**Kick-off: rubber-tracked robot chassis**

Growers, contractors and small robot builders want a remote-controlled, skid-steered base for weeding, spraying and inspection rigs. They bring the tools; we supply a driving rubber-tracked chassis. We plan 600 a year, at a middle price.

**Work**
- Payload 100 kg, top speed 5 km/h, drive power 500 W in all.
- 30 N m at each track's driven wheel for short peaks.
- Climb 10 degrees steadily with full payload, and 30 degrees unladen. Climb an 80 mm kerb.
- Turn on the spot with full payload.
- Ground pressure under 12 kPa loaded, for soft beds.
- Two hours of level driving, loaded, on one charge.

**Size**
- At most 750 mm long, 620 mm wide and 260 mm high without payload, with 60 mm clear under the hull between the tracks.
- At most 35 kg, for a two-person lift.

**It must fit**
- Customers' payload frames: four M8 points, 146 mm across by 224 mm along.
- Their controller boxes: 30 to 60 mm high, up to 170 mm wide, 120 mm long and 5 kg. These are held without drilling the box, below a flat payload frame.
- Their lithium chargers, 29.4 V and 3 A, for a 25.9 V nominal battery.

**Safety and service**
- A stop button on the machine must cut the drive without relying on software. Loss of radio must stop it too.
- From full speed, loaded and on the level, it stops within 1 m when power is cut.
- A drive motor must be changeable in the field with the track on.
- It works outdoors in mud, rain and spray, but not under water.

**Making it**
We are an ordinary small-vehicle builder with a machine shop, a welding and fabrication bay and an assembly floor. Outside firms offer castings, forgings, extrusions, plastic and rubber moulding, printing, sheet work, coating, electronics and catalogue drives.

## Design

**What the ground asks of it**

I design for 26.5 kg of chassis plus 100 kg, so 126.5 x 9.81 = 1,241 N. I assume rolling resistance of 5% and 300 N of rest tension in each track run.

The worst support case is a drop off a kerb onto one corner, with all 1,241 N on one wheel. A 30 N m peak pulls the track with 30 / 0.086 = 349 N. The sprocket then sees 949 N along and 1,241 N up, together 1.56 kN. In reverse the tight run passes round the idler, which sees 2 x 649 = 1,298 N along, together 1.8 kN.

**Track length against turning**

Each track is 135 mm wide on a 450 mm wheelbase, which gives 1,241 / (2 x 0.45 x 0.135) = 10.2 kPa on average. A 100 mm track would average 13.8 kPa and miss the limit.

A 510 mm wheelbase would also fit the length, but skid steering punishes it. At 0.65 friction, turning takes 0.65 x 1,241 x 0.45 / 4 = 91 N m. Over the 415 mm between track centres that is 219 N a track, or 19 N m at the sprocket, and about 22 with rolling. At 510 mm it is 24. I stay at 450.

The loop has 24 pitches of 60 mm. Nine sprocket teeth move it 540 mm a turn. The axles stand 105 mm up, so an 80 mm kerb meets the tread below the axle. Two rollers a side carry the lower run.

**Getting 3,000 rpm down to 154**

I buy two 250 W, 24 V brushed gearmotors with two spur stages, 43/10 and 50/11, together 19.5:1. A bare motor with one chain stage loses: an 11-tooth pinion needs a 215-tooth wheel, 435 mm across even at 6.35 mm pitch, on a machine 230 mm high. An open chain would also run in mud.

| Per side | Needed | Available |
|---|---|---|
| 10 degrees, 100 kg | 12 N m | 14 N m steady (0.8 x 19.5 x 0.9) |
| 30 degrees, unladen | 6 N m | 14 N m steady |
| Turn on the spot, 100 kg | about 22 N m | 22 N m for a minute, at 22 A |
| Short peak | 30 N m | 30 N m for 10 s, at 30 A |

The motors lie across the tail, 104 mm apart, with the switch box between them.

**Wheels held on both sides**

One plate with overhung axles would be lighter and easier to clean. But 1.8 kN at 39.5 mm puts 71 N m into the axle. At 12 mm that is 420 MPa, above the yield of normalised C45, so axle, bearings and plate would all have to grow. So every wheel runs between two 3.04 mm S355 plates, 79 mm apart, where the idler axle sees about 114 MPa.

The 20 mm C45 drive shaft runs in two sealed 6004 bearings. As a simple beam over 67 mm it takes 1,560 x 67 / 4 = 26 N m, about 41 MPa in bending across its keyway. Track tension goes into the plates and not into the gearhead. The bearing housings locate in bored holes. Two posts a side dowel the plates together through holes reamed in the same set-up, which keeps the bearings in line.

**Nylon where the track rubs**

At 2,400 sprocket halves, 1,200 idlers and 2,400 rollers a year, moulds make sense. Machined aluminium wheels would need no mould, but every rib and groove would be cutting time. I use PA6-GF30 with 3.5 mm main walls and 0.75 degrees of draft. Steel bushes carry the sprocket's screw load, because nylon creeps. Idlers and rollers have their bearing seats bored after the nylon has taken up its moisture.

The track is natural rubber moulded round an endless aramid cord ply. Its central lugs are 28 mm wide and run in 30 mm grooves. An M8 screw on each plate pushes the idler axle forward. Moving the idler 36 mm back frees 72 mm of slack; I estimate that the lugs need 50 to pass its rim.

**A folded hull and two bridges**

At 600 a year I laser-cut and fold the hull from 1.9 mm S355 and weld it; a casting would need tooling for a large, thin tub. Front wall, floor and bulkhead are one piece, and tabs on the walls set the inner plates.

Two bridges of 38.1 x 22.2 x 2 mm tube carry the payload points. With the whole payload on one bridge, each rivet nut takes 490 N, 33 mm from the leg's line. That is 16 N m, about 14 MPa at the hole.

The slotted tray between the hull walls takes the controller. A loose clamp plate and four M8 x 90 bolts hold it down into nuts on the tray's rails, so the box needs no holes.

**Power, stopping and wires**

The 7S4P pack holds 25.9 x 14 = 363 Wh. Level driving takes 62 N x 1.38 m/s = 86 W, or about 145 W from the battery at 60% efficiency, which gives 2.5 hours. The pack is strapped under the tray, with the driver board behind it in a milled aluminium case that also carries off its heat.

The stop button opens the supply to the relays' coils and the gate drivers. The released relays put each motor across a braking resistor. The radio's failsafe does the same.

Power and signal plugs are sealed and keyed, and the battery's plug fits no motor socket. The battery's leads pass the bulkhead through a grommet and are tied to the rear deck, above the ground clearance. No cable crosses a moving joint.

**Building it and changing a motor**

1. Weld the hull, inner plates, deck, rails, switch box and bridges; coat them with seats and threads masked.
2. Fit the inner housings, drive shafts and sprockets, then axles, wheels and posts, then the outer plates.
3. With the idlers back, push the tracks on and tension them.
4. Fit the gearmotors, driver, battery and harness, then the tray.

A gearmotor's three M6 screws are reached through 11.5 mm holes in the outer plate and the sprocket. The motor moves 21 mm inboard, off its socket, and then out to the rear.

**Check against the brief**

| Target | Verdict |
|---|---|
| 100 kg payload | Beams, drive shafts and idler axles hold by the sums above; rear deck, welds and shock to be tested |
| 5 km/h, 500 W | Power met, 2 x 250 W; speed 4.97 km/h at 24 V, a shade short, and lower on a nearly empty pack |
| 30 N m peak | Met for 10 s at low speed, without margin; with both sides at full speed the pack gives its 60 A for only 3 s |
| 10 degrees loaded | Met on torque |
| 30 degrees unladen, 80 mm kerb | Slope torque and wheel height suffice; grip, balance and kerb torque to be tested |
| Turn on the spot | Short-time duty only; to be tested |
| 12 kPa | Missed at the tail: 10.2 on average, but the payload points' centre lies 56 mm behind the middle. That moves the whole load back 44 mm, and the rear end sees 10.2 x (1 + 6 x 44 / 450) = 16. Both bridges must move forward, 56 mm to centre the payload and further for the motors' weight, until the loaded machine weighs about the same at both ends; their feet then need new seats, the front ones clear of the tension screws, and the clamp plate new bolt holes clear of the rear bridge |
| Two hours | To be tested; 2.5 estimated, less what it takes to hold the brakes off |
| 750 x 620 x 260 mm | Met: 670 with the idler fully forward, 550, and 231.5 over the rivet nuts |
| 60 mm clearance | Met: 69 under the strap screws |
| 35 kg | Met at the 26.5 kg design mass; a sum of the pieces comes nearer 29, so weigh the first one |
| Payload points | Met |
| Controller box | Met; above 66 mm the clamp plate would foul a flat payload frame |
| Charger | Met on voltage and current; it needs an M12 two-pin plug |
| Stop button, radio loss | Provided; to be tested |
| Stop within 1 m | To be tested; 0.5 m estimated |
| Motor change with track on | Met as modelled; to be tried again with the brakes fitted |
| Mud, rain, spray | Sealed bearings, plugs and driver case; to be tested |
| Middle price | Not costed |

I accept these weak spots, but not the three that name a change:
- Full payload on 35 degrees needs 31 N m a side before rolling resistance, which is more than the peak.
- There is no parking brake. Loaded on 10 degrees it creeps at an estimated 0.2 m/s, so it must be parked across the slope. A spring-applied brake on each gearmotor must hold at least 135 x 9.81 x 0.174 x 0.086 / 2 = 9.9 N m at the sprocket when power is cut, with the chassis at its 35 kg limit. The 58 mm switch box leaves each motor 23 mm, of which it needs 21 to come off, so the box must make way for the brakes.
- The running gear has no guards. Guards on the side plates must cover the places where the track runs onto its wheels, yet let mud out.
- The stop button sits low, 88 mm above the ground. It must move, and the switch box with it, to a bracket at the tail, clear of the payload frame and of the motors' way out, with the button above the tracks (210 mm) and within the 260 mm height.
- Removing the battery means cutting and renewing a cable tie.

The model that follows still lacks the brakes, the guards, the higher stop button with its switch box, and the shifted bridges. All four hold up its release: the first three keep people from harm, and the last is needed for your 12 kPa.

design.py (build123d, millimetres) builds the pieces and their assembly, and ends with product, the parts list, where each made piece names the folder of its shop programs. Its other words: bodies: what moves as one, the first standing still; joins: how the copies of a body hold; joints: a tree, each at 0 in the pose drawn; stops: copies that meet at the end of a range; couples: gears, screws, belts and cables; rolls: how it runs on the floor; cables: drawn only; order: each copy with the way it comes from, and how far; show: about six seconds of the product at work; along: threaded on before the wire is fixed; beside: lies by the product; bends: pressed aside as the other moves; carries: the load of its use; yearly: how many are made in a year; spec: the ratings, loads, sizes and flows of such a product; drives: what moves each axis; tools: tool points with their payload. Part 1 of 3:

FILE: design.py
"""Rubber-tracked robot chassis, 660 x 550 x 230, two 250 W gearmotors. The front is -y."""
from math import atan2, cos, degrees, pi, radians, sin, sqrt, tan

from build123d import *


# Chassis
WIDTH, HEIGHT, CLEARANCE = 550, 230, 72
SHEET, PLATE = 1.9, 3.04  # 14 and 11 gauge
BEND_R = SHEET
RELIEF, CORNER_GAP, FLANGE_CORNER = 2, 0.4, 3  # at the corners of folded pans
LEAD_IN, DRILL_POINT = 0.5, 1.2
TIGHT, EASY = 0.01, 0.02  # a shaft's size over and under its bearing's bore
CLEAR = {3: 3.2, 4: 4.5, 5: 5.5, 6: 6.6, 8: 9, 12: 12.5}  # clearance holes by screw size

# Track, 135 x 60 x 24
TRACK_W, TRACK_PITCH, TRACK_PITCHES = 135, 60, 24
BELT_T, BAR_H, CUP_H, RIB_H = 7, 15, 12, 1
TREAD_DRAFT, BAR_ROOT, BAR_POCKET = 11, 4.5, 3
BAR_HALF = [(6.5, -22), (14, -17), (35, -4), (38, -4), (65, 4.5), (65, 13.5), (37, 5), (34, 1), (9, -12)]  # crown of half a chevron
BAR_END_POCKET = (52, 5, 21, 4.5, 17)  # middle, length, width, slant
BAR_APEX_POCKET = (-17, 16, 5)  # middle, length, width
CUP_HALF = [(7.5, 12), (14.5, 20), (11, 23), (5.5, 16.5)]  # crown of half the small block in each chevron
RIB_W, EDGE_BAND = 4.5, 5  # cross ribs, and the raised band along each edge
TREAD_RIBS = [(19, 24, 38), (27, 22, 61), (35, 18, 61), (43, 30, 61), (52, 47, 61)]  # along the track, from, to across it
CORD_W, CORD_T = 122, 1.2  # the ply of tension cords
CORD_PAD_X, CORD_PAD_D = 48, 8  # its pads of cured rubber stand on the mould's smooth drum, and keep the cords covered
LUG_L, LUG_W, LUG_TIP_L, LUG_TIP_W, LUG_H = 24, 28, 12, 20, 16  # drive lugs

# Running gear: it runs open, without guards
TEETH = 9
WHEEL_R, ROLLER_R, WHEEL_HALF = 83, 35, 32
WHEELBASE = (TRACK_PITCHES - TEETH) * TRACK_PITCH / 2
PITCH_R = TEETH * TRACK_PITCH / (2 * pi)
TRACK_X = (WIDTH - TRACK_W) / 2
AXLE_Y, AXLE_Z = WHEELBASE / 2, WHEEL_R + BELT_T + BAR_H
ROLLER_YS, ROLLER_Z = (-75, 75), ROLLER_R + BELT_T + BAR_H
WALL, WHEEL_RIB, DRAFT, BLEND = 3.5, 2.4, 0.75, 1  # mouldings
GROOVE_HALF, GROOVE_FLOOR_HALF, GROOVE_DEPTH = 15, 11, 18  # way for the lugs
IDLER_RIBS, ROLLER_RIBS, STOP_RIBS, WHEEL_RIB_TOP = 8, 6, 6, 25
STOP_R = 13.5  # ribs trap each wheel between its two outer rings, however the nylon swells
GUIDE_R, GUIDE_HALF = 9, 12  # their inner ends centre the spacer for the axle
TOOTH_ROOT_R, TOOTH_TIP_R, TOOTH_ROOT_W, TOOTH_TIP_W, TOOTH_CORNER, TOOTH_GAP = 61, 81.5, 20, 28, 5, 0.25
DISH_R, SPROCKET_BORE = 32, 32.2
BUSH_D, BUSH_BORE, BUSH_HOLE, BUSH_NIP, BUSH_EDGE = 8.8, 6.2, 9, 0.1, 0.2  # bushes keep the sprocket's screws from crushing the nylon
WHEEL_SEAT, SEAT_STEP, DRIVE_SEAT = 31.82, 0.6, 41.99  # bored for a press fit, the nylon once it has taken up its moisture
WHEEL_BEARING, DRIVE_BEARING = (12, 18.4, 19, 32, 10), (20, 27, 27.6, 42, 12)  # 6201-2RS and 6004-2RS, with C3 clearance for their press fits: bore, lands, outside, width

# Side plates
SPAN = 79  # between the two plates of a track
INNER_X, OUTER_X = TRACK_X - SPAN / 2 - PLATE, TRACK_X + SPAN / 2 + PLATE  # their far faces
PLATE_LOW, PLATE_HIGH, PLATE_CORNER = 38, 152, 20
PLATE_OUTLINE = [(-260, 82), (-110, PLATE_LOW), (125, PLATE_LOW), (258, 60), (290, AXLE_Z), (255, 160), (190, 160), (165, PLATE_HIGH), (-125, PLATE_HIGH), (-260, 128)]
OUTER_WINDOWS, WINDOW_CORNER = [(0, 95, 104, 70), (141, 90, 56, 50), (-100, 97, 60, 30)], 12  # middle and size
INNER_WINDOWS = [(148, 98, 40, 44)]  # beside the battery the plate is closed against the track's mud
TAB_Z, TAB_W, TAB_PLAY = 132, 20, 0.25  # tabs on the hull's walls set the inner plates parallel
POST_YS, POST_Z = (-90, 90), 134
POST_AF, POST_THREAD, POST_HOLE = 14.287, 21, 26  # 9/16 inch hexagon, M8
POST_PILOT = 11  # the posts' ends dowel the two plates together, in reamed holes
TENSION = (-10, 36)  # travel of the idler: right back it gives 72 of slack, and the lugs need 50 to pass its rim
BLOCK_W, BLOCK_H, BLOCK_L, BLOCK_Y = 22.225, 15.875, 22, -154  # 7/8 x 5/8 inch: an open spanner passes between the screw and the plate
TENSION_WAY = 11  # the slackened inner screw passes the front wall
TENSION_SCREW_L = 70
COLLAR_D, COLLAR_L = 28, 12

# Axles, M12
AXLE_D, AXLE_PITCH, AXLE_END_CHAMFER = 12, 1.75, 1.2
SPACER_D, SPACER_BORE = 17, 12.2
SLEEVE_D, SLEEVE_NOSE = 24, 2  # the wide end bridges the plate's slot, the nose bears on the inner ring alone
SLEEVE_L = SPAN / 2 - WHEEL_HALF
AXLE_AF = 22.225  # 7/8 inch hexagon: the shoulder that stands an axle square on the inner plate
SPACER_L = 2 * (WHEEL_HALF - WHEEL_BEARING[4])
IDLER_ENDS, ROLLER_ENDS = (35, 28), (18, 18)  # inboard and outboard of the span
THREAD_RUNOUT = 3

# Drive shaft, hub and housings
SHAFT_D, SHAFT_L, SHAFT_HEAD_D, SHAFT_HEAD_L = 20, SPAN - 0.5, 26, 20
SHAFT_THREAD, SHAFT_HOLE = 22, 27  # M8
KEY_B, KEY_L, KEY_SHAFT, KEY_HUB = 6, 32, 3.5, 2.8  # DIN 6885
SOCKET_D, SOCKET_DEPTH, SOCKET_KEY_B, SOCKET_KEY_DEPTH, SOCKET_KEY_L = 14, 21, 5, 2.3, 17  # DIN 6885, for the gearmotor's shaft
HUB_D, HUB_L, HUB_NOSE_D = 32, SPAN - 2 * DRIVE_BEARING[4], 27
HUB_FLANGE_D, HUB_FLANGE_T, HUB_PCD, HUB_BOLTS = 62, 5, 48, 3
HOUSING_D, HOUSING_T, HOUSING_BOSS_D, HOUSING_L, HOUSING_LIP_D = 75, 6, 50, 14, 36
SPIGOT_HOLE, SPIGOT_L, HOUSING_PCD, HOUSING_BOLTS = 48, 2.8, 63, 3
SPIGOT_D = SPIGOT_HOLE - EASY

# Gearmotor: z along its output shaft from the mounting face, the rotor off to +x
MOTOR_OFFSET, MOTOR_CLOCK = 23, 40  # the rotor lies behind and above the drive axis
MOTOR_D, CAN_D, CAN_WALL = 96, 94, 3
BELL_D, BELL_L, BELL_BORE, PILOT_L, MOTOR_THREAD = 48, 19, 34, 2.5, 15
FEET, FOOT_PCD, FOOT_W = 3, 94, 14  # the arms of the bell, tapped M6
ACCESS_D = 11.5  # their screws come out through the sprocket and the outer plate, with the track on
HOUSING_CLOCK = MOTOR_CLOCK + 30  # the housing's nuts lie between the feet
CASE_LUG_D, CASE_LUG_R, CASE_LUG_ANGLE, CASE_SCREW = 10, 51, 85, (7, 3, 3)  # lugs on the gearhead's seam, and their screws: head, height, key
CAP_STEP_D, CAP_STEP_L = 90, 5
COVER_L, CASE_L, CAN_L, CAP_L, CASE_WALL, LOBE_R = 10, 14, 54, 16, 3, 32
CASE_Z = -BELL_L - COVER_L - CASE_L
CAP_Z = CASE_Z - CAN_L
STAGES = ((0.8, 10, 43), (1, 11, 50))  # module, pinion, wheel
GEAR_ZS = ((-39, -33), (-32, -23))  # faces of the two stages
ROTOR_SHAFT_D, LAY_SHAFT_D, JOURNAL_D, RUNNING = 10, 8, 17, 0.05
ROTOR_D, ROTOR_SLOTS, STACK_L, WINDING_D, COMMUTATOR_D, COMMUTATOR_L, AIR_GAP = 72, 12, 26, 58, 26, 10, 0.6
STACK_Z = CASE_Z - 27
POLES, MAGNET_ARC = 4, 65  # a magnet and a brush to each pole
POLE_ANGLES = range(0, 360, 360 // POLES)
MOTOR_BEARING, OUTPUT_BEARING = (ROTOR_SHAFT_D, 22, 6), (JOURNAL_D, 26, 5)  # 6900 and 6803
LAY_BEARING, LAY_BOSS_L, LAY_FLOAT = (LAY_SHAFT_D, 12, 8), 6.5, 0.2  # HK0808 needle bearings, in bosses of cover and case
GASKET_T, GASKET_GAP = 0.5, 0.4
BRUSH, BRUSH_Z = (14, 8, 6), CAP_Z + 1
LEAD_CLOCK, LEAD_BOSS_D, LEAD_BOSS_L = 225, 10, 2  # where the leads leave the end cap's rim
LEAD_Z = (CAP_STEP_L - CAP_L) / 2

# Hull pan and rear deck
HULL_Y, HULL_TOP, HULL_TOP_X, HULL_SHOULDER = 112, 177, 135, 148
DRAIN_D = 5  # under each bridge leg
FLOOR_Z = CLEARANCE + SHEET
FRONT_HOLE_D, FRONT_HOLE_Z, HOLE_PITCH = 40, 113, 87
FLOOR_EDGE = [(-25, 150), (55, 120), (95, INNER_X)]  # from each y the floor reaches this far out
FLOOR_CORNER, FLOOR_NOOK = 20, 4
FLOOR_SLOT = (117, 31, 50, 7)  # middle, length, width
DECK_Z, DECK_Y, DECK_LIP = 138, 187, 14
GUSSET = [(85, DECK_Z - DECK_LIP), (145, 82), (INNER_X, 82)]  # the lip braces the side plates
TIE_XZ, TONGUE_W, TONGUE_ROOT_X, TIE_WINDOW = (67, 98), 16, 31, (8, 7, 1)  # a tongue of the right gusset, to which the battery's four leads are tied
CABLE_TIE_BUNDLE = 11  # diameter of the bundle that it is drawn round
CABLE_TIE_W = 4.8  # strap width
CABLE_TIE_T = 1.3  # strap thickness
CABLE_TIE_HEAD_L = 8  # head length, along the strap
CABLE_TIE_HEAD_W = 7.9  # width over all, across the head or its screw eye
CABLE_TIE_HEAD_H = 5.6  # head height, outward from the bundle
CABLE_TIE_HOLE = 0  # screw hole in the eye, 0 without one
CABLE_TIE_EYE_T = 0  # thickness of the eye, 0 without one

# Bridges
TUBE_W, TUBE_H, TUBE_WALL, TUBE_R = 38.1, 22.225, 2, 4  # 1 1/2 x 7/8 inch
BRIDGE_TOP, LEG_LEAN, BRIDGE_YS = 228, 18, (-56, DECK_Y - TUBE_W / 2)  # the rear legs stand over the deck's lip
FIXING_PITCH, RIVET_NUT_HOLE = 146, 11  # M8 payload points
MITRE = (90 - LEG_LEAN) / 2
BEAM_Z = HEIGHT - TUBE_H / 2
BEAM_L = BRIDGE_TOP - TUBE_H * tan(radians(MITRE))
FRONT_LEG_L, REAR_LEG_L = ((BEAM_Z - foot) / cos(radians(LEG_LEAN)) for foot in (FLOOR_Z, DECK_Z))
FRONT_FOOT_X, REAR_FOOT_X = (BEAM_L / 2 + length * sin(radians(LEG_LEAN)) for length in (FRONT_LEG_L, REAR_LEG_L))

# Tray and clamp plate
TRAY_W, TRAY_Z, TRAY_H = 226, 138, 21
SLOT_ROWS = 6
TRAY_SLOT, TRAY_SLOT_GRID = (80, CLEAR[8]), (128, 28)
TRAY_SCREW_GRID, TRAY_FLANGE_SCREW_Z = (196, (SLOT_ROWS - 1) * TRAY_SLOT_GRID[1]), 151
CLAMP_W, CLAMP_L, CLAMP_H = 220, 136, 24
CLAMP_SLOT, CLAMP_SLOT_GRID = (65, 7), (97, 20)
CLAMP_HOLE, CLAMP_HOLE_GRID = 8.4, (TRAY_SCREW_GRID[0], 4 * TRAY_SLOT_GRID[1])
CLAMP_Y = 39  # in use it lies between the front bridge and the bulkhead
CLAMP_FIXINGS = [(i * CLAMP_HOLE_GRID[0] / 2, CLAMP_Y + j * CLAMP_HOLE_GRID[1] / 2) for i in (-1, 1) for j in (-1, 1)]
TRAY_SCREW_X, TRAY_SCREW_Y = (size / 2 for size in TRAY_SCREW_GRID)
RAIL_X, RAIL_H, RAIL_GAP = (88, 112), 14, 0.2  # angles under the tray, with the nuts for its screws and the long bolts
TRAY_BOLT, TRAY_BOLT_NECK, SOCKET_WAY = (6, 16, 14.2, 3.6), 3, 22  # ISO 8678 under the bridge: thread, length, head, height; its nut is driven up through the floor
CLAMP_AT, CLAMP_SKEW = (228, 30, 2 * AXLE_Z), 2
LONG_BOLT_L = 90
LONG_BOLTS_AT = [(-393, -98, 80), (304, 468, 182), (199, 461, -15), (270, 385, 180)]
SPANNER_AT, SPANNER_L = (-377, -124, 77), 185

# Battery
BATTERY, BATTERY_Y = (136, 106, 58), -54  # two bundles of fourteen 18650 cells end to end, and the protection board beside them
BATTERY_LEAD_Y, CHARGE_PORT_Z = -29, 114
PAD_T, PAD_SQUEEZED, PAD_L = 3, 2, 120
STRAP_W, STRAP_FOOT, STRAP_PLAY, STRAP_TAB = 36, 17.5, 0.3, 20
STRAP_SCREW_X = BATTERY[0] / 2 + 11.5

# Driver in its sealed case
DRIVER, DRIVER_Y = (168, 104, 34), 52
DRIVER_WALL, DRIVER_FLOOR, DRIVER_CORNER, POCKET_CORNER = 4, 3, 4, 16
DRIVER_SCREW_GRID = (DRIVER[0] - 9, DRIVER[1] - 9)  # M4, outside the gasket, through lid and case into the hull's floor
LID_T, LID_GASKET_T, REBATE_W, REBATE_DEPTH, GASKET_PLAY = 2.28, 3, 2.5, 2, 0.2  # the lid seats on the rim with the foam squeezed by a third
BOARD, BOARD_CORNER, STANDOFF_D, STANDOFF_L = (158, 86, 1.6), 15, 4.2, 6
PORT_Y = DRIVER_Y + DRIVER[1] / 2 - DRIVER_WALL  # the wall's inner face, on which the sockets seal
BOARD_Y, BOARD_Z = PORT_Y - 0.5 - BOARD[1] / 2, FLOOR_Z + STANDOFF_L
BOARD_HOLES = [(-60, -39), (-3, -39), (44, -39), (-70, 31), (-3, 35), (35, 35)]
MOTOR_PORT_X, BATTERY_PORT_X, SIGNAL_PORT_X = 52, 18, -18
MOTOR_PORTS = [-MOTOR_PORT_X, MOTOR_PORT_X]
POWER_PORTS = [BATTERY_PORT_X, *MOTOR_PORTS]
FLAT_KEY, RIB_KEY = (8, 1), (3, 2.5)  # width and depth: the battery's socket has the rib, so its plug enters no other
POWER_PORT, SIGNAL_PORT = (20, 24, 30), (12, 17, 25)  # sealed sockets M20 x 1.5 and M12 x 1: thread, nut across flats, length of the plug
PORTS = [*((x, POWER_PORT[0]) for x in POWER_PORTS), (SIGNAL_PORT_X, SIGNAL_PORT[0])]
PORT_AXIS, PORT_BODY, PORT_BARREL, PORT_MATE, PORT_NUT_H = 11.5, 16, 8.5, 8, 4
PORT_Z, PORT_PLAY, PLUG_WAY = BOARD_Z + BOARD[2] + PORT_AXIS, 0.5, 4  # over the thread: in the case, and in the bulkhead
POWER_PIN_D, POWER_PIN_PITCH, PIN_Y = 4.5, 7.2, 34
FUSE_X, FUSE_YS, FUSE_PEG = 11, (16.4, 23.6), 2.4
BRIDGE_AT = (-8, -17)  # middle of a motor's four MOSFETs, from its socket's line
GAP_PAD = (36, 16, 3.5)  # leads their heat into the case

# Switch box: its panel carries the stop button out behind the motors
BOX_W, BOX_Y, BOX_FLOOR_Y, BOX_TOP, BOX_NOTCH = 58, 267, 245, 125, 1
BOX_UNDERSIDE = [(HULL_Y, 116), (DECK_Y, 106)]  # of the cheeks, over the plugs
STOP_XZ, SWITCH_XZ, SOCKET_XZ, AERIAL_XZ = (0, 88), (-12, 111), (14, 111), (-19, 85)
STOP_HOLE, SWITCH_HOLE, SOCKET_HOLE = 16.2, 20, 12.2
STOP_BACK, SWITCH_BACK, SOCKET_BACK = 30, 18, 18  # how far their potted ends reach behind the panel's face
GROMMET, AERIAL_GROMMET = (28.6, 22.2, 31.8), (6.4, 3.2, 7.9)  # 1 1/8 and 1/4 inch snap bushes: hole, bore, head; the battery's plug goes through the large one
GROMMET_HEAD, GROMMET_L, GROMMET_XZ = 1.6, 4.8, (112, 98)
RECEIVER, RECEIVER_Y = (36, 22, 13), 160

# Standard fasteners by thread
HEX_AF = {6: 10, 8: 13, 12: 18}
NUT_H, NYLON_H, THIN_NUT_H = {6: 5.2, 12: 12}, 7, 4  # M6 with its insert, thin M8
CLINCH = {4: (5.4, 7.9, 2), 5: (6.4, 8.7, 2)}  # hole, body, height
WELD_NUT = (10.5, 0.8, 14, 5.7)  # DIN 929 M8: pilot and its length, across flats, height
HEX_HEAD_H = 5.3  # M8
BUTTON = {3: (5.7, 1.65, 2), 4: (7.6, 2.2, 2.5), 5: (9.5, 2.75, 3), 8: (14, 4.4, 5)}  # head, height, key
WASHER_M6, WASHER_M8, END_WASHER = (6.4, 12, 1.6), (8.4, 16, 1.6), (8.4, 23, 4)

UP, DOWN = (Align.CENTER, Align.CENTER, Align.MIN), (Align.CENTER, Align.CENTER, Align.MAX)
SIDES = (-1, 1)


def outline(points, plane=Plane.XZ, radius=0):
    with BuildSketch(plane) as sketch:
        Polygon(*points, align=None)
        if radius:
            fillet(sketch.vertices(), radius)
    return sketch.sketch


def both_halves(half):
    return [*half, *((-x, y) for x, y in reversed(half))]


def both_ends(half):
    return [*half, *((r, -z) for r, z in reversed(half) if z)]


def grown(points, by):
    """The polygon with every side moved outward, corner for corner."""
    corners = [Vector(p) for p in points]
    normals = [(b - a).normalized().cross(Vector(0, 0, 1)) for a, b in zip(corners, corners[1:] + corners[:1])]
    return [p + (m + n) * (by / (1 + m.dot(n))) for p, m, n in zip(corners, normals[-1:] + normals, normals)]


def folded(plane, *middle):
    """Section of bent sheet along its middle line."""
    with BuildSketch(plane) as sketch:
        with BuildLine():
            FilletPolyline(*middle, radius=BEND_R + SHEET / 2)
        trace(line_width=SHEET)
    return sketch.sketch


def rims(part, *places):
    """The round edges about z at each (diameter, z)."""
    circles = part.edges().filter_by(GeomType.CIRCLE)
    return [e for e in circles for d, z in places if abs(2 * e.radius - d) < 0.01 and (e.arc_center - Vector(0, 0, z)).length < 0.01]


# ---------------------------------------------------------------- track

def on_belt(s):
    """The place on the belt's face that lies s along the cords from the top of the idler."""
    half = TRACK_PITCH * TRACK_PITCHES / 2
    turns, s = divmod(s, half)
    wrap = max(s - WHEELBASE, 0) / (half - WHEELBASE) * 180
    return Rot(180 * turns, 0, 0) * Pos(0, min(s, WHEELBASE) - AXLE_Y, 0) * Rot(-wrap, 0, 0) * Pos(0, 0, WHEEL_R + BELT_T)


def tread_block():
    """One pitch: chevron, the small block in it, and the drive lug beneath."""
    x, y, length, width, slant = BAR_END_POCKET
    with BuildPart() as block:
        for half, high in ((BAR_HALF, BAR_H + 1), (CUP_HALF, CUP_H)):
            with BuildSketch(Plane.XY.offset(-BAR_ROOT)):
                Polygon(*grown(both_halves(half), (high + BAR_ROOT) * tan(radians(TREAD_DRAFT))), align=None)
            with BuildSketch(Plane.XY.offset(high)):
                Polygon(*both_halves(half), align=None)
            loft(ruled=True)
        with BuildSketch(Plane.XY.offset(BAR_H + 1)):
            with Locations(*[Location((side * x, y), side * slant) for side in SIDES]):
                RectangleRounded(length, width, width / 3)
            with Locations((0, BAR_APEX_POCKET[0])):
                Trapezoid(*BAR_APEX_POCKET[1:], 55, rotation=180)
        extrude(amount=-BAR_POCKET - 1, taper=TREAD_DRAFT, mode=Mode.SUBTRACT)
        with BuildSketch(Plane.XY.offset(0.5 - BELT_T)):
            Rectangle(LUG_W, LUG_L)
        with BuildSketch(Plane.XY.offset(-BELT_T - LUG_H)):
            Rectangle(LUG_TIP_W, LUG_TIP_L)
        loft(ruled=True)
    return block.part


def make_cord_ply():
    with BuildPart() as ply:
        with BuildSketch(Plane.YZ):
            SlotCenterToCenter(WHEELBASE, 2 * PITCH_R + CORD_T)
            SlotCenterToCenter(WHEELBASE, 2 * PITCH_R - CORD_T, mode=Mode.SUBTRACT)
        extrude(amount=CORD_W / 2, both=True)
        with Locations(*[on_belt(k * TRACK_PITCH) * Pos(side * CORD_PAD_X, 0, PITCH_R - WHEEL_R - BELT_T) for k in range(TRACK_PITCHES) for side in SIDES]):
            Cylinder(CORD_PAD_D / 2, BELT_T, align=DOWN)
        with BuildSketch(Plane.YZ):
            SlotCenterToCenter(WHEELBASE, 2 * WHEEL_R)
        extrude(amount=CORD_W / 2, both=True, mode=Mode.SUBTRACT)
    return ply.part


def make_track():
    block, cords, starts = tread_block(), make_cord_ply(), [k * TRACK_PITCH for k in range(TRACK_PITCHES)]
    with BuildPart() as track:
        with BuildSketch(Plane.YZ):
            SlotCenterToCenter(WHEELBASE, 2 * (WHEEL_R + BELT_T))
            SlotCenterToCenter(WHEELBASE, 2 * WHEEL_R, mode=Mode.SUBTRACT)
        extrude(amount=TRACK_W / 2, both=True)
        with BuildSketch(*[Plane.YZ.offset(side * (TRACK_W - EDGE_BAND) / 2) for side in SIDES]):
            SlotCenterToCenter(WHEELBASE, 2 * (WHEEL_R + BELT_T + RIB_H))
            SlotCenterToCenter(WHEELBASE, 2 * WHEEL_R + BELT_T, mode=Mode.SUBTRACT)
        extrude(amount=EDGE_BAND / 2, both=True)
        with Locations(*[on_belt(s) for s in starts]):
            add(block)
        with BuildSketch(Plane.YZ):  # the crowns follow the belt round the wheels
            SlotCenterToCenter(WHEELBASE, 2 * AXLE_Z)
        extrude(amount=TRACK_W / 2, both=True, mode=Mode.INTERSECT)
        for along, start, end in TREAD_RIBS:
            with Locations(*[on_belt(s + along) * Pos(side * (start + end) / 2, 0, 0) for s in starts for side in SIDES]):
                Box(end - start, RIB_W, 2 * RIB_H)
        add(cords, mode=Mode.SUBTRACT)
    return track.part


# ---------------------------------------------------------------- welded frame

def make_hull_pan():
    """Front wall, floor and bulkhead in one fold."""
    y, z = HULL_Y - SHEET / 2, CLEARANCE + SHEET / 2
    (y0, x0), (y1, x1), (y2, x2) = FLOOR_EDGE
    with BuildPart() as pan:
        extrude(folded(Plane.YZ, (-y, HULL_TOP), (-y, z), (y, z), (y, HULL_TOP)), amount=INNER_X, both=True)
        extrude(outline(both_halves([(INNER_X + 1, 0), (INNER_X + 1, HULL_SHOULDER), (HULL_TOP_X, HULL_TOP + 1)])), amount=2 * HULL_Y, both=True, mode=Mode.INTERSECT)
        with Locations((0, 0, TAB_Z)), GridLocations(2 * INNER_X, 2 * y, 2, 2):
            Box(2 * SPIGOT_L, SHEET, TAB_W)
        with BuildSketch(Plane.XY.offset(CLEARANCE)) as floor:
            Polygon((x2 + 10, y0), (x2 + 10, y2), (x1, y2), (x1, y1), (x0, y1), (x0, y0), align=None)
            fillet(floor.vertices().sort_by_distance((x0, y1))[0], FLOOR_CORNER)
            fillet([floor.vertices().sort_by_distance(p)[0] for p in ((x1, y2), (x1, y1), (x0, y0))], FLOOR_NOOK)
            with Locations(FLOOR_SLOT[:2]):
                SlotOverall(*FLOOR_SLOT[2:])
            mirror(about=Plane.YZ)
            with Locations(*[(side * TRAY_SCREW_X, -TRAY_SCREW_Y) for side in SIDES]):
                Circle(SOCKET_WAY / 2)
            with Locations(*[(side * STRAP_SCREW_X, BATTERY_Y) for side in SIDES]):
                Circle(CLEAR[5] / 2)
            with Locations((0, DRIVER_Y)), GridLocations(*DRIVER_SCREW_GRID, 2, 2):
                Circle(CLINCH[4][0] / 2)
            with Locations(*[(side * FRONT_FOOT_X, BRIDGE_YS[0]) for side in SIDES]):
                Circle(DRAIN_D / 2)
        extrude(amount=SHEET, mode=Mode.SUBTRACT)
        with BuildSketch(Plane.XZ.offset(HULL_Y)):  # front wall
            with Locations((0, FRONT_HOLE_Z)), GridLocations(HOLE_PITCH, 0, 3, 1):
                Circle(FRONT_HOLE_D / 2)
            with Locations((0, AXLE_Z)), GridLocations(2 * INNER_X - BLOCK_W, 0, 2, 1):
                Circle(TENSION_WAY / 2)
            with Locations((0, TRAY_Z)):
                RectangleRounded(TRAY_W + 2, HULL_TOP, 2, align=(Align.CENTER, Align.MIN))
        extrude(amount=-SHEET, mode=Mode.SUBTRACT)
        with BuildSketch(Plane.XZ.offset(-HULL_Y)):  # bulkhead
            with Locations((0, TRAY_FLANGE_SCREW_Z)), GridLocations(HOLE_PITCH, 0, 3, 1):
                Circle(CLINCH[5][0] / 2)
            with Locations(GROMMET_XZ):
                Circle(GROMMET[0] / 2)
            for x, d in PORTS:
                with Locations((x, PORT_Z)):
                    Circle((d + PLUG_WAY) / 2)
        extrude(amount=SHEET, mode=Mode.SUBTRACT)
        fillet(pan.edges().filter_by(Axis.Y).group_by(Axis.Z)[-1], FLANGE_CORNER)
    return pan.part


def make_rear_deck():
    y, z, lip, tip = DECK_Y - SHEET / 2, DECK_Z - SHEET / 2, DECK_Z - DECK_LIP, TIE_XZ[1] - CABLE_TIE_BUNDLE / 2
    with BuildPart() as deck:
        extrude(folded(Plane.YZ, (HULL_Y, z), (y, z), (y, CLEARANCE)), amount=INNER_X, both=True)
        extrude(outline(both_halves([*GUSSET, (INNER_X, 0)])), amount=-DECK_Y, mode=Mode.SUBTRACT, dir=(0, -1, 0))
        with Locations(*[(side * REAR_FOOT_X, BRIDGE_YS[1], DECK_Z) for side in SIDES]):
            Hole(DRAIN_D / 2, SHEET)
        with BuildSketch(Plane.XZ.offset(-DECK_Y)):
            Polygon((TONGUE_ROOT_X, lip), (TIE_XZ[0] - TONGUE_W / 2, tip), (INNER_X, tip), (INNER_X, lip), align=None)
            with Locations(TIE_XZ):
                RectangleRounded(*TIE_WINDOW, align=(Align.CENTER, Align.MIN), mode=Mode.SUBTRACT)
        extrude(amount=SHEET)
    return deck.part


def side_plate(windows, foot_hole):
    """Drawn flat: x is the chassis' y, y its z."""
    with BuildPart() as plate:
        extrude(outline(PLATE_OUTLINE, Plane.XY, PLATE_CORNER), amount=PLATE)
        with BuildSketch():
            with Locations((AXLE_Y, AXLE_Z)):
                Circle(SPIGOT_HOLE / 2)
                with PolarLocations(HOUSING_PCD / 2, HOUSING_BOLTS, 90 - HOUSING_CLOCK):
                    Circle(CLEAR[6] / 2)
                with PolarLocations(FOOT_PCD / 2, FEET, 270 - MOTOR_CLOCK):
                    Circle(foot_hole / 2)
            with Locations((sum(TENSION) / 2 - AXLE_Y, AXLE_Z)):
                SlotOverall(TENSION[1] - TENSION[0] + AXLE_D, CLEAR[12])
            with Locations(*[(y, ROLLER_Z) for y in ROLLER_YS]):
                Circle(CLEAR[12] / 2)
            with Locations(*[(y, POST_Z) for y in POST_YS]):
                Circle(POST_PILOT / 2)
            for y, z, length, high in windows:
                with Locations((y, z)):
                    RectangleRounded(length, high, WINDOW_CORNER)
        extrude(amount=PLATE, mode=Mode.SUBTRACT)
    return plate.part


def make_inner_plate():
    blank = side_plate(INNER_WINDOWS, CLEAR[6])
    with BuildPart() as plate:
        add(blank)
        with Locations((0, TAB_Z)), GridLocations(2 * HULL_Y - SHEET, 0, 2, 1):
            Box(SHEET + TAB_PLAY, TAB_W + TAB_PLAY, PLATE, align=UP, mode=Mode.SUBTRACT)
    return plate.part


def make_outer_plate():
    return side_plate(OUTER_WINDOWS, ACCESS_D)


def make_right_rail():
    x, z = RAIL_X[1] - SHEET / 2, TRAY_Z - SHEET / 2
    with BuildPart() as rail:
        extrude(folded(Plane.XZ, (RAIL_X[0], z), (x, z), (x, TRAY_Z - RAIL_H)), amount=HULL_Y - SHEET - RAIL_GAP, both=True)
        with BuildSketch(Plane.XY.offset(TRAY_Z)):
            with Locations((TRAY_SCREW_X, -TRAY_SCREW_Y)):
                Rectangle(CLEAR[6], CLEAR[6])
            with Locations((TRAY_SCREW_X, TRAY_SCREW_Y), *CLAMP_FIXINGS[2:]):
                Circle(WELD_NUT[0] / 2)
        extrude(amount=-SHEET, mode=Mode.SUBTRACT)
    return rail.part


def make_left_rail():
    right = make_right_rail()
    with BuildPart() as rail:
        add(right)
        mirror(about=Plane.YZ, mode=Mode.REPLACE)
    return rail.part


def tube(length, start, end):
    """Bridge tube along x from 0; the cuts lean so that its top is the longer side."""
    a, b = (TUBE_H * tan(radians(angle)) for angle in (start, end))
    with BuildPart() as piece:
        with BuildSketch(Plane.YZ.offset(-TUBE_H)):
            RectangleRounded(TUBE_W, TUBE_H, TUBE_R)
            RectangleRounded(TUBE_W - 2 * TUBE_WALL, TUBE_H - 2 * TUBE_WALL, TUBE_R - TUBE_WALL, mode=Mode.SUBTRACT)
        extrude(amount=length + 2 * TUBE_H)
        extrude(outline([(a, -TUBE_H), (length - b, -TUBE_H), (length + b, TUBE_H), (-a, TUBE_H)]), amount=TUBE_W, both=True, mode=Mode.INTERSECT)
    return piece.part


def make_bridge_beam():
    blank = tube(BEAM_L, MITRE, MITRE)
    with BuildPart() as beam:
        add(blank)
        with Locations((BEAM_L / 2, 0, TUBE_H / 2)), GridLocations(FIXING_PITCH, 0, 2, 1):
            Hole(RIVET_NUT_HOLE / 2, TUBE_H / 2)
    return beam.part


def make_front_leg():
    return tube(FRONT_LEG_L, MITRE, LEG_LEAN)


def make_rear_leg():
    return tube(REAR_LEG_L, MITRE, LEG_LEAN)


def make_tension_block():
    with BuildPart() as block:
        Box(BLOCK_W, BLOCK_H, BLOCK_L)
        Hole(8 / 2)  # M8
    return block.part


# ---------------------------------------------------------------- folded pans and straps, posts

def pan(width, front, rear, high):
    """Floor on z = 0 with flanges up at both sides and at the rear."""
    x, y, z, bend = (width - SHEET) / 2, rear - SHEET / 2, SHEET / 2, BEND_R + SHEET
    with BuildPart() as piece:
        extrude(folded(Plane.XZ.offset(-front), (-x, high), (-x, z), (x, z), (x, high)), amount=rear - bend - RELIEF - front, dir=(0, 1, 0))
        extrude(folded(Plane.YZ, (front, z), (y, z), (y, high)), amount=width / 2 - bend - RELIEF, both=True)
        with BuildSketch(Plane.XY.offset(bend + RELIEF)):  # above the reliefs the flanges close the corners
            with Locations((0, y)):
                Rectangle(width - 2 * (SHEET + CORNER_GAP), SHEET)
            with Locations(*[(side * x, (front + rear) / 2) for side in SIDES]):
                Rectangle(SHEET, rear - front)
        extrude(amount=high - bend - RELIEF)
        fillet(piece.edges().filter_by(Axis.X).group_by(Axis.Y)[0].group_by(Axis.Z)[-1], FLANGE_CORNER)
    return piece.part


def make_tray():
    blank = pan(TRAY_W, -HULL_Y, HULL_Y - SHEET, TRAY_H)
    with BuildPart() as tray:
        add(blank)
        with BuildSketch():
            with GridLocations(*TRAY_SLOT_GRID, 2, SLOT_ROWS):
                SlotOverall(*TRAY_SLOT)
            with Locations(*CLAMP_FIXINGS):
                Circle(CLEAR[8] / 2)
        extrude(amount=SHEET, mode=Mode.SUBTRACT)
        with BuildSketch(Plane.XZ.offset(-HULL_Y)):
            with Locations((0, TRAY_FLANGE_SCREW_Z - TRAY_Z)), GridLocations(HOLE_PITCH, 0, 3, 1):
                Circle(CLEAR[5] / 2)
        extrude(amount=2 * SHEET, mode=Mode.SUBTRACT)
    return tray.part


def make_clamp_plate():
    """In use, the four long bolts pass through the tray into the rails' nuts, and draw it down on a controller 24 to 78 high."""
    blank = pan(CLAMP_W, -CLAMP_L / 2, CLAMP_L / 2, CLAMP_H)
    with BuildPart() as plate:
        add(blank)
        with BuildSketch():
            with GridLocations(*CLAMP_SLOT_GRID, 2, SLOT_ROWS):
                SlotOverall(*CLAMP_SLOT)
            with GridLocations(*CLAMP_HOLE_GRID, 2, 2):
                Circle(CLAMP_HOLE / 2)
        extrude(amount=SHEET, mode=Mode.SUBTRACT)
    return plate.part


def make_switch_box():
    """Its two cheeks reach forward to be welded under the deck, and leave the motors room to come off."""
    blank = pan(BOX_W, BOX_FLOOR_Y, BOX_Y, BOX_TOP - CLEARANCE)
    low, deck, lip, fold = CLEARANCE + BEND_R + SHEET + RELIEF, DECK_Z - SHEET, DECK_Z - DECK_LIP - BOX_NOTCH, DECK_Y - BEND_R - SHEET - BOX_NOTCH
    cheek = [*BOX_UNDERSIDE, (BOX_FLOOR_Y, low), (BOX_Y, low), (BOX_Y, BOX_TOP), (DECK_Y + BOX_NOTCH, BOX_TOP), (DECK_Y + BOX_NOTCH, lip), (fold, lip), (fold, deck), (HULL_Y, deck)]
    with BuildPart() as box:
        with Locations((0, 0, CLEARANCE)):
            add(blank)
        for side in SIDES:
            extrude(outline(cheek, Plane.YZ.offset(side * (BOX_W - SHEET) / 2)), amount=SHEET / 2, both=True)
        with BuildSketch(Plane.XZ.offset(-BOX_Y)):
            for at, d in ((STOP_XZ, STOP_HOLE), (SWITCH_XZ, SWITCH_HOLE), (SOCKET_XZ, SOCKET_HOLE), (AERIAL_XZ, AERIAL_GROMMET[0])):
                with Locations(at):
                    Circle(d / 2)
        extrude(amount=SHEET, mode=Mode.SUBTRACT)
    return box.part


def make_battery_strap():
    (x, y), z = (size / 2 + STRAP_PLAY + SHEET / 2 for size in BATTERY[:2]), SHEET / 2
    top = BATTERY[2] + PAD_SQUEEZED + z
    with BuildPart() as strap:
        extrude(folded(Plane.XZ, *both_halves([(x + STRAP_FOOT, z), (x, z), (x, top)])), amount=STRAP_W / 2, both=True)
        extrude(folded(Plane.YZ, *both_halves([(y, top - STRAP_TAB), (y, top)])), amount=STRAP_W / 2, both=True)
        with GridLocations(2 * STRAP_SCREW_X, 0, 2, 1):
            Hole(CLINCH[5][0] / 2)
    return strap.part


def make_battery_pad():
    with BuildPart() as pad:
        Box(PAD_L, STRAP_W, PAD_T, align=UP)
    return pad.part


def tapped_m8(thread, drilled):
    """The room of a blind M8 hole, down from z = 0."""
    with BuildPart() as hole:
        revolve(outline([(0, 0), (4, 0), (4, -thread), (3.4, -thread), (3.4, -drilled), (0, -drilled - DRILL_POINT)]), Axis.Z)
    return hole.part


def make_plate_post():
    hole = tapped_m8(POST_THREAD, POST_HOLE)
    with BuildPart() as post:
        with BuildSketch():
            RegularPolygon(POST_AF / 2, 6, major_radius=False)
        extrude(amount=SPAN)
        with Locations((0, 0, -SPIGOT_L)):
            Cylinder((POST_PILOT - EASY) / 2, SPAN + 2 * SPIGOT_L, align=UP)
        chamfer(rims(post, (POST_PILOT - EASY, -SPIGOT_L), (POST_PILOT - EASY, SPAN + SPIGOT_L)), LEAD_IN)
        with Locations(Pos(0, 0, SPAN + SPIGOT_L), Pos(0, 0, -SPIGOT_L) * Rot(180, 0, 0)):
            add(hole, mode=Mode.SUBTRACT)
    return post.part


# ---------------------------------------------------------------- moulded wheels

def lean(length):
    return length * tan(radians(DRAFT))


def hub_end():
    """Section of a wheel's bearing seat, from its floor round to the outside of the hub."""
    r = WHEEL_SEAT / 2
    return [(r - SEAT_STEP, SPACER_L / 2), (r, SPACER_L / 2), (r, WHEEL_HALF - LEAD_IN), (r + LEAD_IN, WHEEL_HALF), (r + WALL - lean(WHEEL_HALF), WHEEL_HALF)]


def rim_end(r):
    """Section of a wheel's rim, from the back of the groove's flank round to the middle of the tread."""
    return [(r - WALL, GROOVE_HALF + WALL - 0.5), (r - WALL + lean(WHEEL_HALF - GROOVE_HALF), WHEEL_HALF), (r - 1, WHEEL_HALF), (r, WHEEL_HALF - 1), (r, 0)]


def groove(r):
    return outline(both_ends([(r - GROOVE_DEPTH, GROOVE_FLOOR_HALF), (r, GROOVE_HALF), (r + 1, GROOVE_HALF)]))


def blended(points, *inside_corners):
    """A moulding's section, with a radius in the corners that lie nearest to the points named."""
    with BuildSketch(Plane.XZ) as sketch:
        Polygon(*points, align=None)
        fillet([sketch.vertices().sort_by_distance(at)[0] for at in inside_corners], BLEND)
    return sketch.sketch


def spokes(start, end, count, z=0, angle=0, width=WHEEL_RIB):
    with BuildSketch(Plane.XY.offset(z)) as sketch:
        with PolarLocations((start + end) / 2, count, angle):
            Rectangle(end - start, width)
    return sketch.sketch


def make_idler():
    seat, waist = WHEEL_SEAT / 2, WHEEL_R - GROOVE_DEPTH - WALL
    half = [(seat - SEAT_STEP - lean(SPACER_L / 2), 0), *hub_end(), (seat + WALL, WALL / 2), (waist - lean(GROOVE_HALF), WALL / 2), (waist, GROOVE_FLOOR_HALF + WALL - 0.5), *rim_end(WHEEL_R)]
    with BuildPart() as idler:
        revolve(blended(both_ends(half), *both_ends([(waist, WALL / 2), rim_end(WHEEL_R)[0]])), Axis.Z)
        extrude(spokes(seat + 1, WHEEL_R - 2, IDLER_RIBS), amount=WHEEL_RIB_TOP, both=True, taper=DRAFT)
        extrude(spokes(STOP_R, seat + 1, STOP_RIBS, angle=15), amount=SPACER_L / 2, both=True, taper=DRAFT)
        extrude(spokes(GUIDE_R, STOP_R + 1, STOP_RIBS, angle=15), amount=GUIDE_HALF, both=True, taper=DRAFT)
        revolve(groove(WHEEL_R), Axis.Z, mode=Mode.SUBTRACT)
    return idler.part


def make_roller():
    seat, waist, step = WHEEL_SEAT / 2, ROLLER_R - GROOVE_DEPTH - WALL, GROOVE_FLOOR_HALF + WALL
    half = [(waist - 2 * lean(step), 0), (waist - lean(step), step), (seat - SEAT_STEP - lean(SPACER_L / 2 - step), step), *hub_end(), (seat + WALL, step + 0.5), *rim_end(ROLLER_R)]
    with BuildPart() as roller:
        revolve(blended(both_ends(half), *both_ends([(seat + WALL, step), rim_end(ROLLER_R)[0]])), Axis.Z)
        extrude(spokes(seat + 1, ROLLER_R - 2, ROLLER_RIBS), amount=WHEEL_RIB_TOP, both=True, taper=DRAFT)
        extrude(spokes(STOP_R + 0.3, seat + 0.5, STOP_RIBS, angle=30), amount=SPACER_L / 2, both=True, taper=DRAFT)
        extrude(spokes(GUIDE_R, STOP_R + 1, STOP_RIBS, angle=30), amount=GUIDE_HALF, both=True, taper=DRAFT)
        revolve(groove(ROLLER_R), Axis.Z, mode=Mode.SUBTRACT)
    return roller.part


def teeth(inset=0):
    with BuildSketch(Plane.XY.offset(GROOVE_HALF + (WALL if inset else 0))) as sketch:
        with PolarLocations(0, TEETH):
            Polygon(*both_ends([(TOOTH_ROOT_R + inset, TOOTH_ROOT_W / 2 - inset), (TOOTH_TIP_R - inset, TOOTH_TIP_W / 2 - inset)])[::-1], align=None)
        fillet(sketch.vertices(), TOOTH_CORNER - inset)
    return sketch.sketch


SPROCKET_UNDERSIDE = [(SPROCKET_BORE / 2, HUB_FLANGE_T / 2 + LEAD_IN), (SPROCKET_BORE / 2 + LEAD_IN, HUB_FLANGE_T / 2),
                      (DISH_R + WALL, HUB_FLANGE_T / 2), (DISH_R + WALL + lean(GROOVE_HALF), GROOVE_HALF), (WHEEL_R, GROOVE_HALF)]


def make_sprocket_half():
    """A dished disc with a rim, and hollow half teeth that meet those of its twin."""
    web, floor, rim, boss = GROOVE_HALF + WALL, HUB_FLANGE_T / 2 + WALL, lean(WHEEL_HALF - GROOVE_HALF), WHEEL_RIB_TOP - GROOVE_HALF
    back = [(WHEEL_R - rim, WHEEL_HALF), (WHEEL_R - WALL + rim, WHEEL_HALF), (WHEEL_R - WALL, web), (DISH_R + lean(GROOVE_HALF), web), (DISH_R, floor), (SPROCKET_BORE / 2 + lean(WALL), floor)]
    with BuildPart() as half:
        revolve(blended(SPROCKET_UNDERSIDE + back, (WHEEL_R - WALL, web), (DISH_R, floor)), Axis.Z)
        extrude(teeth(), amount=TOOTH_GAP - GROOVE_HALF, taper=DRAFT)
        extrude(teeth(WALL), amount=TOOTH_GAP - GROOVE_HALF, taper=DRAFT, mode=Mode.SUBTRACT)
        extrude(spokes(DISH_R + 1, WHEEL_R - 2, TEETH, web, 180 / TEETH), amount=WHEEL_RIB_TOP - web, taper=DRAFT)
        with Locations((0, 0, GROOVE_HALF)), PolarLocations(FOOT_PCD / 2, TEETH, 180 / TEETH):  # ways for the gearmotor's screws
            Cone(ACCESS_D / 2 + WHEEL_RIB + 2 * lean(boss), ACCESS_D / 2 + WHEEL_RIB + lean(boss), boss, align=UP)
            Cone(ACCESS_D / 2, ACCESS_D / 2 + lean(boss), boss, align=UP, mode=Mode.SUBTRACT)
        with PolarLocations(HUB_PCD / 2, HUB_BOLTS):
            Hole(BUSH_HOLE / 2)
    return half.part


# ---------------------------------------------------------------- turned pieces

def ring(bore, outside, length, edge=LEAD_IN):
    with BuildPart() as piece:
        Cylinder(outside / 2, length, align=UP)
        Hole(bore / 2)
        if edge:
            chamfer(piece.edges().filter_by(GeomType.CIRCLE), edge)
    return piece.part


def make_bearing_spacer():
    return ring(SPACER_BORE, SPACER_D, SPACER_L)


def make_axle_sleeve():
    with BuildPart() as sleeve:
        Cylinder(SLEEVE_D / 2, SLEEVE_L - SLEEVE_NOSE, align=UP)
        Cylinder(SPACER_D / 2, SLEEVE_L, align=UP)
        Hole(SPACER_BORE / 2)
        chamfer(rims(sleeve, (SLEEVE_D, 0), (SLEEVE_D, SLEEVE_L - SLEEVE_NOSE), (SPACER_D, SLEEVE_L), (SPACER_BORE, 0), (SPACER_BORE, SLEEVE_L)), LEAD_IN)
    return sleeve.part


def make_thrust_collar():
    return ring(SPACER_BORE, COLLAR_D, COLLAR_L)


def axle(inboard, outboard):
    """M12 at both ends, the span from z = 0. The inner nut draws its hexagon against the plate; the outer one clamps the bearings against its nose."""
    with BuildPart() as piece:
        with Locations((0, 0, -inboard)):
            Cylinder((AXLE_D - EASY) / 2, inboard + SPAN + outboard, align=UP)
        chamfer(piece.edges().filter_by(GeomType.CIRCLE), AXLE_END_CHAMFER)
        with BuildSketch():
            RegularPolygon(AXLE_AF / 2, 6, major_radius=False)
        extrude(amount=SLEEVE_L - SLEEVE_NOSE)
        Cylinder(SPACER_D / 2, SLEEVE_L, align=UP)
        chamfer(rims(piece, (SPACER_D, SLEEVE_L)), LEAD_IN)
    return piece.part


def make_idler_axle():
    return axle(*IDLER_ENDS)


def make_roller_axle():
    return axle(*ROLLER_ENDS)


def make_drive_shaft():
    end_hole, r = tapped_m8(SHAFT_THREAD, SHAFT_HOLE), SOCKET_D / 2
    with BuildPart() as shaft:
        Cylinder((SHAFT_D - EASY) / 2, SHAFT_L, align=UP)  # hub and outer bearing slide on, and the end screw clamps them
        Cylinder((SHAFT_D + TIGHT) / 2, DRIVE_BEARING[4], align=UP)
        Cylinder(SHAFT_HEAD_D / 2, SHAFT_HEAD_L, align=DOWN)
        with Locations((0, 0, -SHAFT_HEAD_L)):
            Cylinder(r, SOCKET_DEPTH, align=UP, mode=Mode.SUBTRACT)
        chamfer(rims(shaft, (SHAFT_D - EASY, SHAFT_L), (SHAFT_HEAD_D, -SHAFT_HEAD_L), (SOCKET_D, -SHAFT_HEAD_L)), LEAD_IN)
        with Locations((0, 0, -SHAFT_HEAD_L)):
            Box(r + SOCKET_KEY_DEPTH, SOCKET_KEY_B, SOCKET_KEY_L, align=(Align.MIN, Align.CENTER, Align.MIN), mode=Mode.SUBTRACT)
        with BuildSketch(Plane.YZ.offset(SHAFT_D / 2)):
            with Locations((0, SPAN / 2)):
                SlotOverall(KEY_L, KEY_B, rotation=90)
        extrude(amount=-KEY_SHAFT, mode=Mode.SUBTRACT)
        with Locations((0, 0, SHAFT_L)):
            add(end_hole, mode=Mode.SUBTRACT)
    return shaft.part


HUB_HALF = [(SHAFT_D / 2, HUB_L / 2 - LEAD_IN), (SHAFT_D / 2 + LEAD_IN, HUB_L / 2), (HUB_NOSE_D / 2, HUB_L / 2), (HUB_D / 2, (HUB_L - HUB_D + HUB_NOSE_D) / 2),
            (HUB_D / 2, HUB_FLANGE_T / 2), (HUB_FLANGE_D / 2 - LEAD_IN, HUB_FLANGE_T / 2), (HUB_FLANGE_D / 2, HUB_FLANGE_T / 2 - LEAD_IN)]


def make_sprocket_hub():
    with BuildPart() as hub:
        revolve(outline(both_ends(HUB_HALF)), Axis.Z)
        Box(SHAFT_D / 2 + KEY_HUB, KEY_B, HUB_L, align=(Align.MIN, Align.CENTER, Align.CENTER), mode=Mode.SUBTRACT)
        with PolarLocations(HUB_PCD / 2, HUB_BOLTS):
            Hole(BUSH_HOLE / 2)
    return hub.part


SPROCKET_FACE = HUB_FLANGE_T / 2 + WALL
BUSH_L = 2 * SPROCKET_FACE - BUSH_NIP


def make_sprocket_bush():
    return ring(BUSH_BORE, BUSH_D, BUSH_L, BUSH_EDGE)


def make_bearing_housing():
    seat, width = DRIVE_SEAT, DRIVE_BEARING[4]
    with BuildPart() as housing:
        Cylinder(HOUSING_D / 2, HOUSING_T, align=UP)
        Cylinder(HOUSING_BOSS_D / 2, HOUSING_L, align=UP)
        Cylinder(SPIGOT_D / 2, SPIGOT_L, align=DOWN)
        Hole(HOUSING_LIP_D / 2)
        with Locations((0, 0, width)):
            Cylinder(seat / 2, HOUSING_L + SPIGOT_L, align=DOWN, mode=Mode.SUBTRACT)
        chamfer(rims(housing, (seat, -SPIGOT_L), (SPIGOT_D, -SPIGOT_L), (HOUSING_D, 0), (HOUSING_D, HOUSING_T), (HOUSING_BOSS_D, HOUSING_L)), LEAD_IN)
        with PolarLocations(HOUSING_PCD / 2, HOUSING_BOLTS):
            Hole(CLEAR[6] / 2)
    return housing.part


# ---------------------------------------------------------------- bought gearmotor

RATIOS = [wheel / pinion for _, pinion, wheel in STAGES]
CENTRES = [module * (pinion + wheel) / 2 for module, pinion, wheel in STAGES]

LAY_X = (CENTRES[1] ** 2 - CENTRES[0] ** 2 + MOTOR_OFFSET ** 2) / (2 * MOTOR_OFFSET)
LAY_AT = (LAY_X, sqrt(CENTRES[1] ** 2 - LAY_X ** 2))
LAY_BEARING_ZS = (CASE_Z + CASE_WALL - LAY_BEARING[2], -BELL_L - CASE_WALL)


def case_outline(z, inset=0):
    with BuildSketch(Plane.XY.offset(z)) as sketch:
        with Locations((MOTOR_OFFSET, 0)):
            Circle(MOTOR_D / 2 - inset)
        Circle(LOBE_R - inset)
    return sketch.sketch


def case_lugs(z):
    """The places of the screws that close the gearhead."""
    return [*(Pos(MOTOR_OFFSET, 0, z) * Rot(0, 0, side * CASE_LUG_ANGLE) * Pos(CASE_LUG_R, 0) for side in SIDES), Pos(MOTOR_D / 2 - CASE_LUG_R - LOBE_R, 0, z)]


def gear(stage, which):
    """A gear inside the gearhead, drawn at its pitch circle"""
    z0, z1 = GEAR_ZS[stage]
    with Locations((0, 0, z0)):
        return Cylinder(STAGES[stage][0] * STAGES[stage][which] / 2 - RUNNING, z1 - z0, align=UP)


def make_gear_cover():
    with BuildPart() as cover:
        extrude(case_outline(-BELL_L), amount=GASKET_GAP - COVER_L)
        extrude(case_outline(-BELL_L - CASE_WALL, CASE_WALL), amount=-COVER_L, mode=Mode.SUBTRACT)
        with Locations(*case_lugs(-BELL_L)):
            Cylinder(CASE_LUG_D / 2, COVER_L - GASKET_GAP, align=DOWN)
        Cylinder(BELL_D / 2, BELL_L, align=DOWN)
        with BuildSketch():
            with PolarLocations(FOOT_PCD / 4, FEET, 180):
                SlotCenterToCenter(FOOT_PCD / 2, FOOT_W)
        extrude(amount=-BELL_L)
        Cylinder(DRIVE_BEARING[3] / 2 - RUNNING / 2, PILOT_L, align=UP)
        chamfer(cover.edges().group_by(Axis.Z)[-1], LEAD_IN)
        with Locations((0, 0, 1 - BELL_L)):
            Cylinder(BELL_BORE / 2, 2 * BELL_L, align=UP, mode=Mode.SUBTRACT)
        Hole(OUTPUT_BEARING[1] / 2)
        with Locations((*LAY_AT, -BELL_L - CASE_WALL)):
            Cylinder(LAY_BEARING[1] / 2 + CASE_WALL, CASE_WALL + LAY_BOSS_L, align=UP)
            Cylinder(LAY_BEARING[1] / 2, LAY_BEARING[2], align=UP, mode=Mode.SUBTRACT)
        with PolarLocations(FOOT_PCD / 2, FEET, 180):
            Hole(6 / 2, MOTOR_THREAD)  # M6
    return cover.part


def make_gear_gasket():
    z = CASE_Z + CASE_L + (GASKET_GAP - GASKET_T) / 2
    with BuildPart() as gasket:
        extrude(case_outline(z), amount=GASKET_T)
        extrude(case_outline(z, CASE_WALL), amount=GASKET_T, mode=Mode.SUBTRACT)
    return gasket.part


def make_gear_case():
    head, high, key = CASE_SCREW
    with BuildPart() as case:
        extrude(case_outline(CASE_Z), amount=CASE_L)
        with Locations(*case_lugs(CASE_Z)):
            Cylinder(CASE_LUG_D / 2, CASE_L, align=UP)
            Cylinder(head / 2, high, align=DOWN)
        with BuildSketch(*case_lugs(CASE_Z - high)):
            RegularPolygon(key / 2, 6, major_radius=False)
        extrude(amount=high - 1, mode=Mode.SUBTRACT)
        extrude(case_outline(CASE_Z + CASE_WALL, CASE_WALL), amount=CASE_L, mode=Mode.SUBTRACT)
        with Locations((MOTOR_OFFSET, 0, CASE_Z)):  # seat of the rotor's front bearing
            Cylinder(MOTOR_BEARING[1] / 2 + CASE_WALL, MOTOR_BEARING[2], align=DOWN)
            Hole(MOTOR_BEARING[1] / 2, MOTOR_BEARING[2])
            Cylinder(ROTOR_SHAFT_D / 2 + 1, CASE_L, mode=Mode.SUBTRACT)
        with Locations((*LAY_AT, CASE_Z + CASE_WALL)):
            Cylinder(LAY_BEARING[1] / 2 + CASE_WALL, CASE_WALL + LAY_BOSS_L, align=DOWN)
            Cylinder(LAY_BEARING[1] / 2, LAY_BEARING[2], align=DOWN, mode=Mode.SUBTRACT)
        with Locations((0, 0, CASE_Z + 1)):
            Cylinder(LAY_SHAFT_D / 2 + RUNNING, CASE_WALL, align=UP, mode=Mode.SUBTRACT)
    return case.part


def make_motor_can():
    return ring(CAN_D - 2 * CAN_WALL, CAN_D, CAN_L, 0)


def make_motor_magnet():
    inner, outer = ROTOR_D / 2 + AIR_GAP, CAN_D / 2 - CAN_WALL
    with BuildPart() as magnet:
        revolve(outline(both_ends([(inner, STACK_L / 2 + 2), (outer, STACK_L / 2 + 2)])), Axis.Z, MAGNET_ARC)
    return magnet.part


def make_motor_end_cap():
    with BuildPart() as cap:
        Cylinder(MOTOR_D / 2, CAP_L - CAP_STEP_L, align=DOWN)
        Cylinder(CAP_STEP_D / 2, CAP_L, align=DOWN)
        fillet(rims(cap, (CAP_STEP_D, -CAP_L)), 3)
        fillet(rims(cap, (MOTOR_D, CAP_STEP_L - CAP_L)), 1.5)
        with BuildSketch(Plane.YZ.offset(MOTOR_D / 2 + LEAD_BOSS_L)):
            with Locations((0, LEAD_Z)):
                Circle(LEAD_BOSS_D / 2)
        extrude(amount=-2 * CAN_WALL)
        Hole(CAN_D / 2 - CAN_WALL - 1, CAP_L - CASE_WALL)
        with Locations((0, 0, CASE_WALL - CAP_L)):  # seat of the rear bearing and the brush posts
            Cylinder(MOTOR_BEARING[1] / 2 + CASE_WALL, MOTOR_BEARING[2], align=UP)
            Cylinder(MOTOR_BEARING[1] / 2, MOTOR_BEARING[2], align=UP, mode=Mode.SUBTRACT)
            with PolarLocations(COMMUTATOR_D / 2 + BRUSH[0] * 2 / 3, POLES):
                Box(BRUSH[0] / 2, BRUSH[1], BRUSH_Z - BRUSH[2] / 2 - CAP_Z + CAP_L - CASE_WALL, align=UP)
    return cap.part


def make_motor_brush():
    with BuildPart() as brush:
        with Locations(((COMMUTATOR_D + BRUSH[0]) / 2, 0, 0)):
            Box(*BRUSH)
    return brush.part


def make_armature():
    tail = CAP_Z - CAP_L + CASE_WALL + 0.5
    with BuildPart() as armature:
        with Locations((0, 0, tail)):
            Cylinder(ROTOR_SHAFT_D / 2 - RUNNING / 2, CASE_Z + CASE_WALL - tail, align=UP)
            Cylinder(STAGES[0][0] * STAGES[0][1] / 2 - RUNNING / 2, GEAR_ZS[0][1] - tail, align=UP)  # the pinion is cut on its end
        with Locations((0, 0, STACK_Z)):
            Cylinder(ROTOR_D / 2, STACK_L)
            with PolarLocations(ROTOR_D / 2, ROTOR_SLOTS):
                Box(ROTOR_D - WINDING_D - 2, 3, STACK_L, mode=Mode.SUBTRACT)
            Cylinder(WINDING_D / 2, STACK_L + 12)
        fillet(armature.edges().filter_by(GeomType.CIRCLE).filter_by(lambda e: abs(2 * e.radius - WINDING_D) < 0.01 and abs(e.arc_center.Z - STACK_Z) > STACK_L / 2 + 1), 5)
        with Locations((0, 0, BRUSH_Z)):
            Cylinder(COMMUTATOR_D / 2 - RUNNING, COMMUTATOR_L)
    return armature.part


def make_lay_gear():
    z0, z1 = LAY_BEARING_ZS[0] + LAY_FLOAT, LAY_BEARING_ZS[1] + LAY_BEARING[2] - LAY_FLOAT
    with BuildPart() as lay:
        with Locations((0, 0, z0)):
            Cylinder((LAY_SHAFT_D - RUNNING) / 2, z1 - z0, align=UP)
        add([gear(0, 2), gear(1, 1)])
    return lay.part


def make_output_shaft():
    mouth, r = PLATE - SHAFT_HEAD_L, SOCKET_D / 2 - 0.01
    with BuildPart() as shaft:
        add(gear(1, 2))
        with Locations((0, 0, CASE_Z + 1 + RUNNING)):
            Cylinder(LAY_SHAFT_D / 2, CASE_L, align=UP)
        with Locations((0, 0, GEAR_ZS[1][1])):
            Cylinder((JOURNAL_D - RUNNING) / 2, mouth - 0.5 - GEAR_ZS[1][1], align=UP)
        with Locations((0, 0, mouth - 1)):
            Cylinder(r, SOCKET_DEPTH - 1, align=UP)
        chamfer(shaft.edges().group_by(Axis.Z)[-1], LEAD_IN)
        with Locations((0, 0, mouth + 0.5)):  # its key
            Box(r + 2, SOCKET_KEY_B - 0.02, SOCKET_KEY_L - 1, align=(Align.MIN, Align.CENTER, Align.MIN))
    return shaft.part


# ---------------------------------------------------------------- electrics

def make_driver_board():
    with BuildPart() as board:
        with BuildSketch():
            RectangleRounded(*BOARD[:2], BOARD_CORNER)
            with Locations(*BOARD_HOLES):
                Circle(CLEAR[3] / 2, mode=Mode.SUBTRACT)
            with Locations(*[(x, PIN_Y) for x in POWER_PORTS]), GridLocations(POWER_PIN_PITCH, 0, 2, 1):
                Circle(POWER_PIN_D / 2, mode=Mode.SUBTRACT)
            with Locations(*[(FUSE_X, y) for y in FUSE_YS]):
                Circle(FUSE_PEG / 2, mode=Mode.SUBTRACT)
        extrude(amount=BOARD[2])
    return board.part


def pocket(more=0):
    """Length, width and corner of the case's inside, or of what is larger all round."""
    return DRIVER[0] + 2 * (more - DRIVER_WALL), DRIVER[1] + 2 * (more - DRIVER_WALL), POCKET_CORNER + more


def driver_block(high):
    with BuildPart() as block:
        with BuildSketch():
            RectangleRounded(*DRIVER[:2], DRIVER_CORNER)
            with GridLocations(*DRIVER_SCREW_GRID, 2, 2):
                Circle(CLEAR[4] / 2, mode=Mode.SUBTRACT)
        extrude(amount=high)
    return block.part
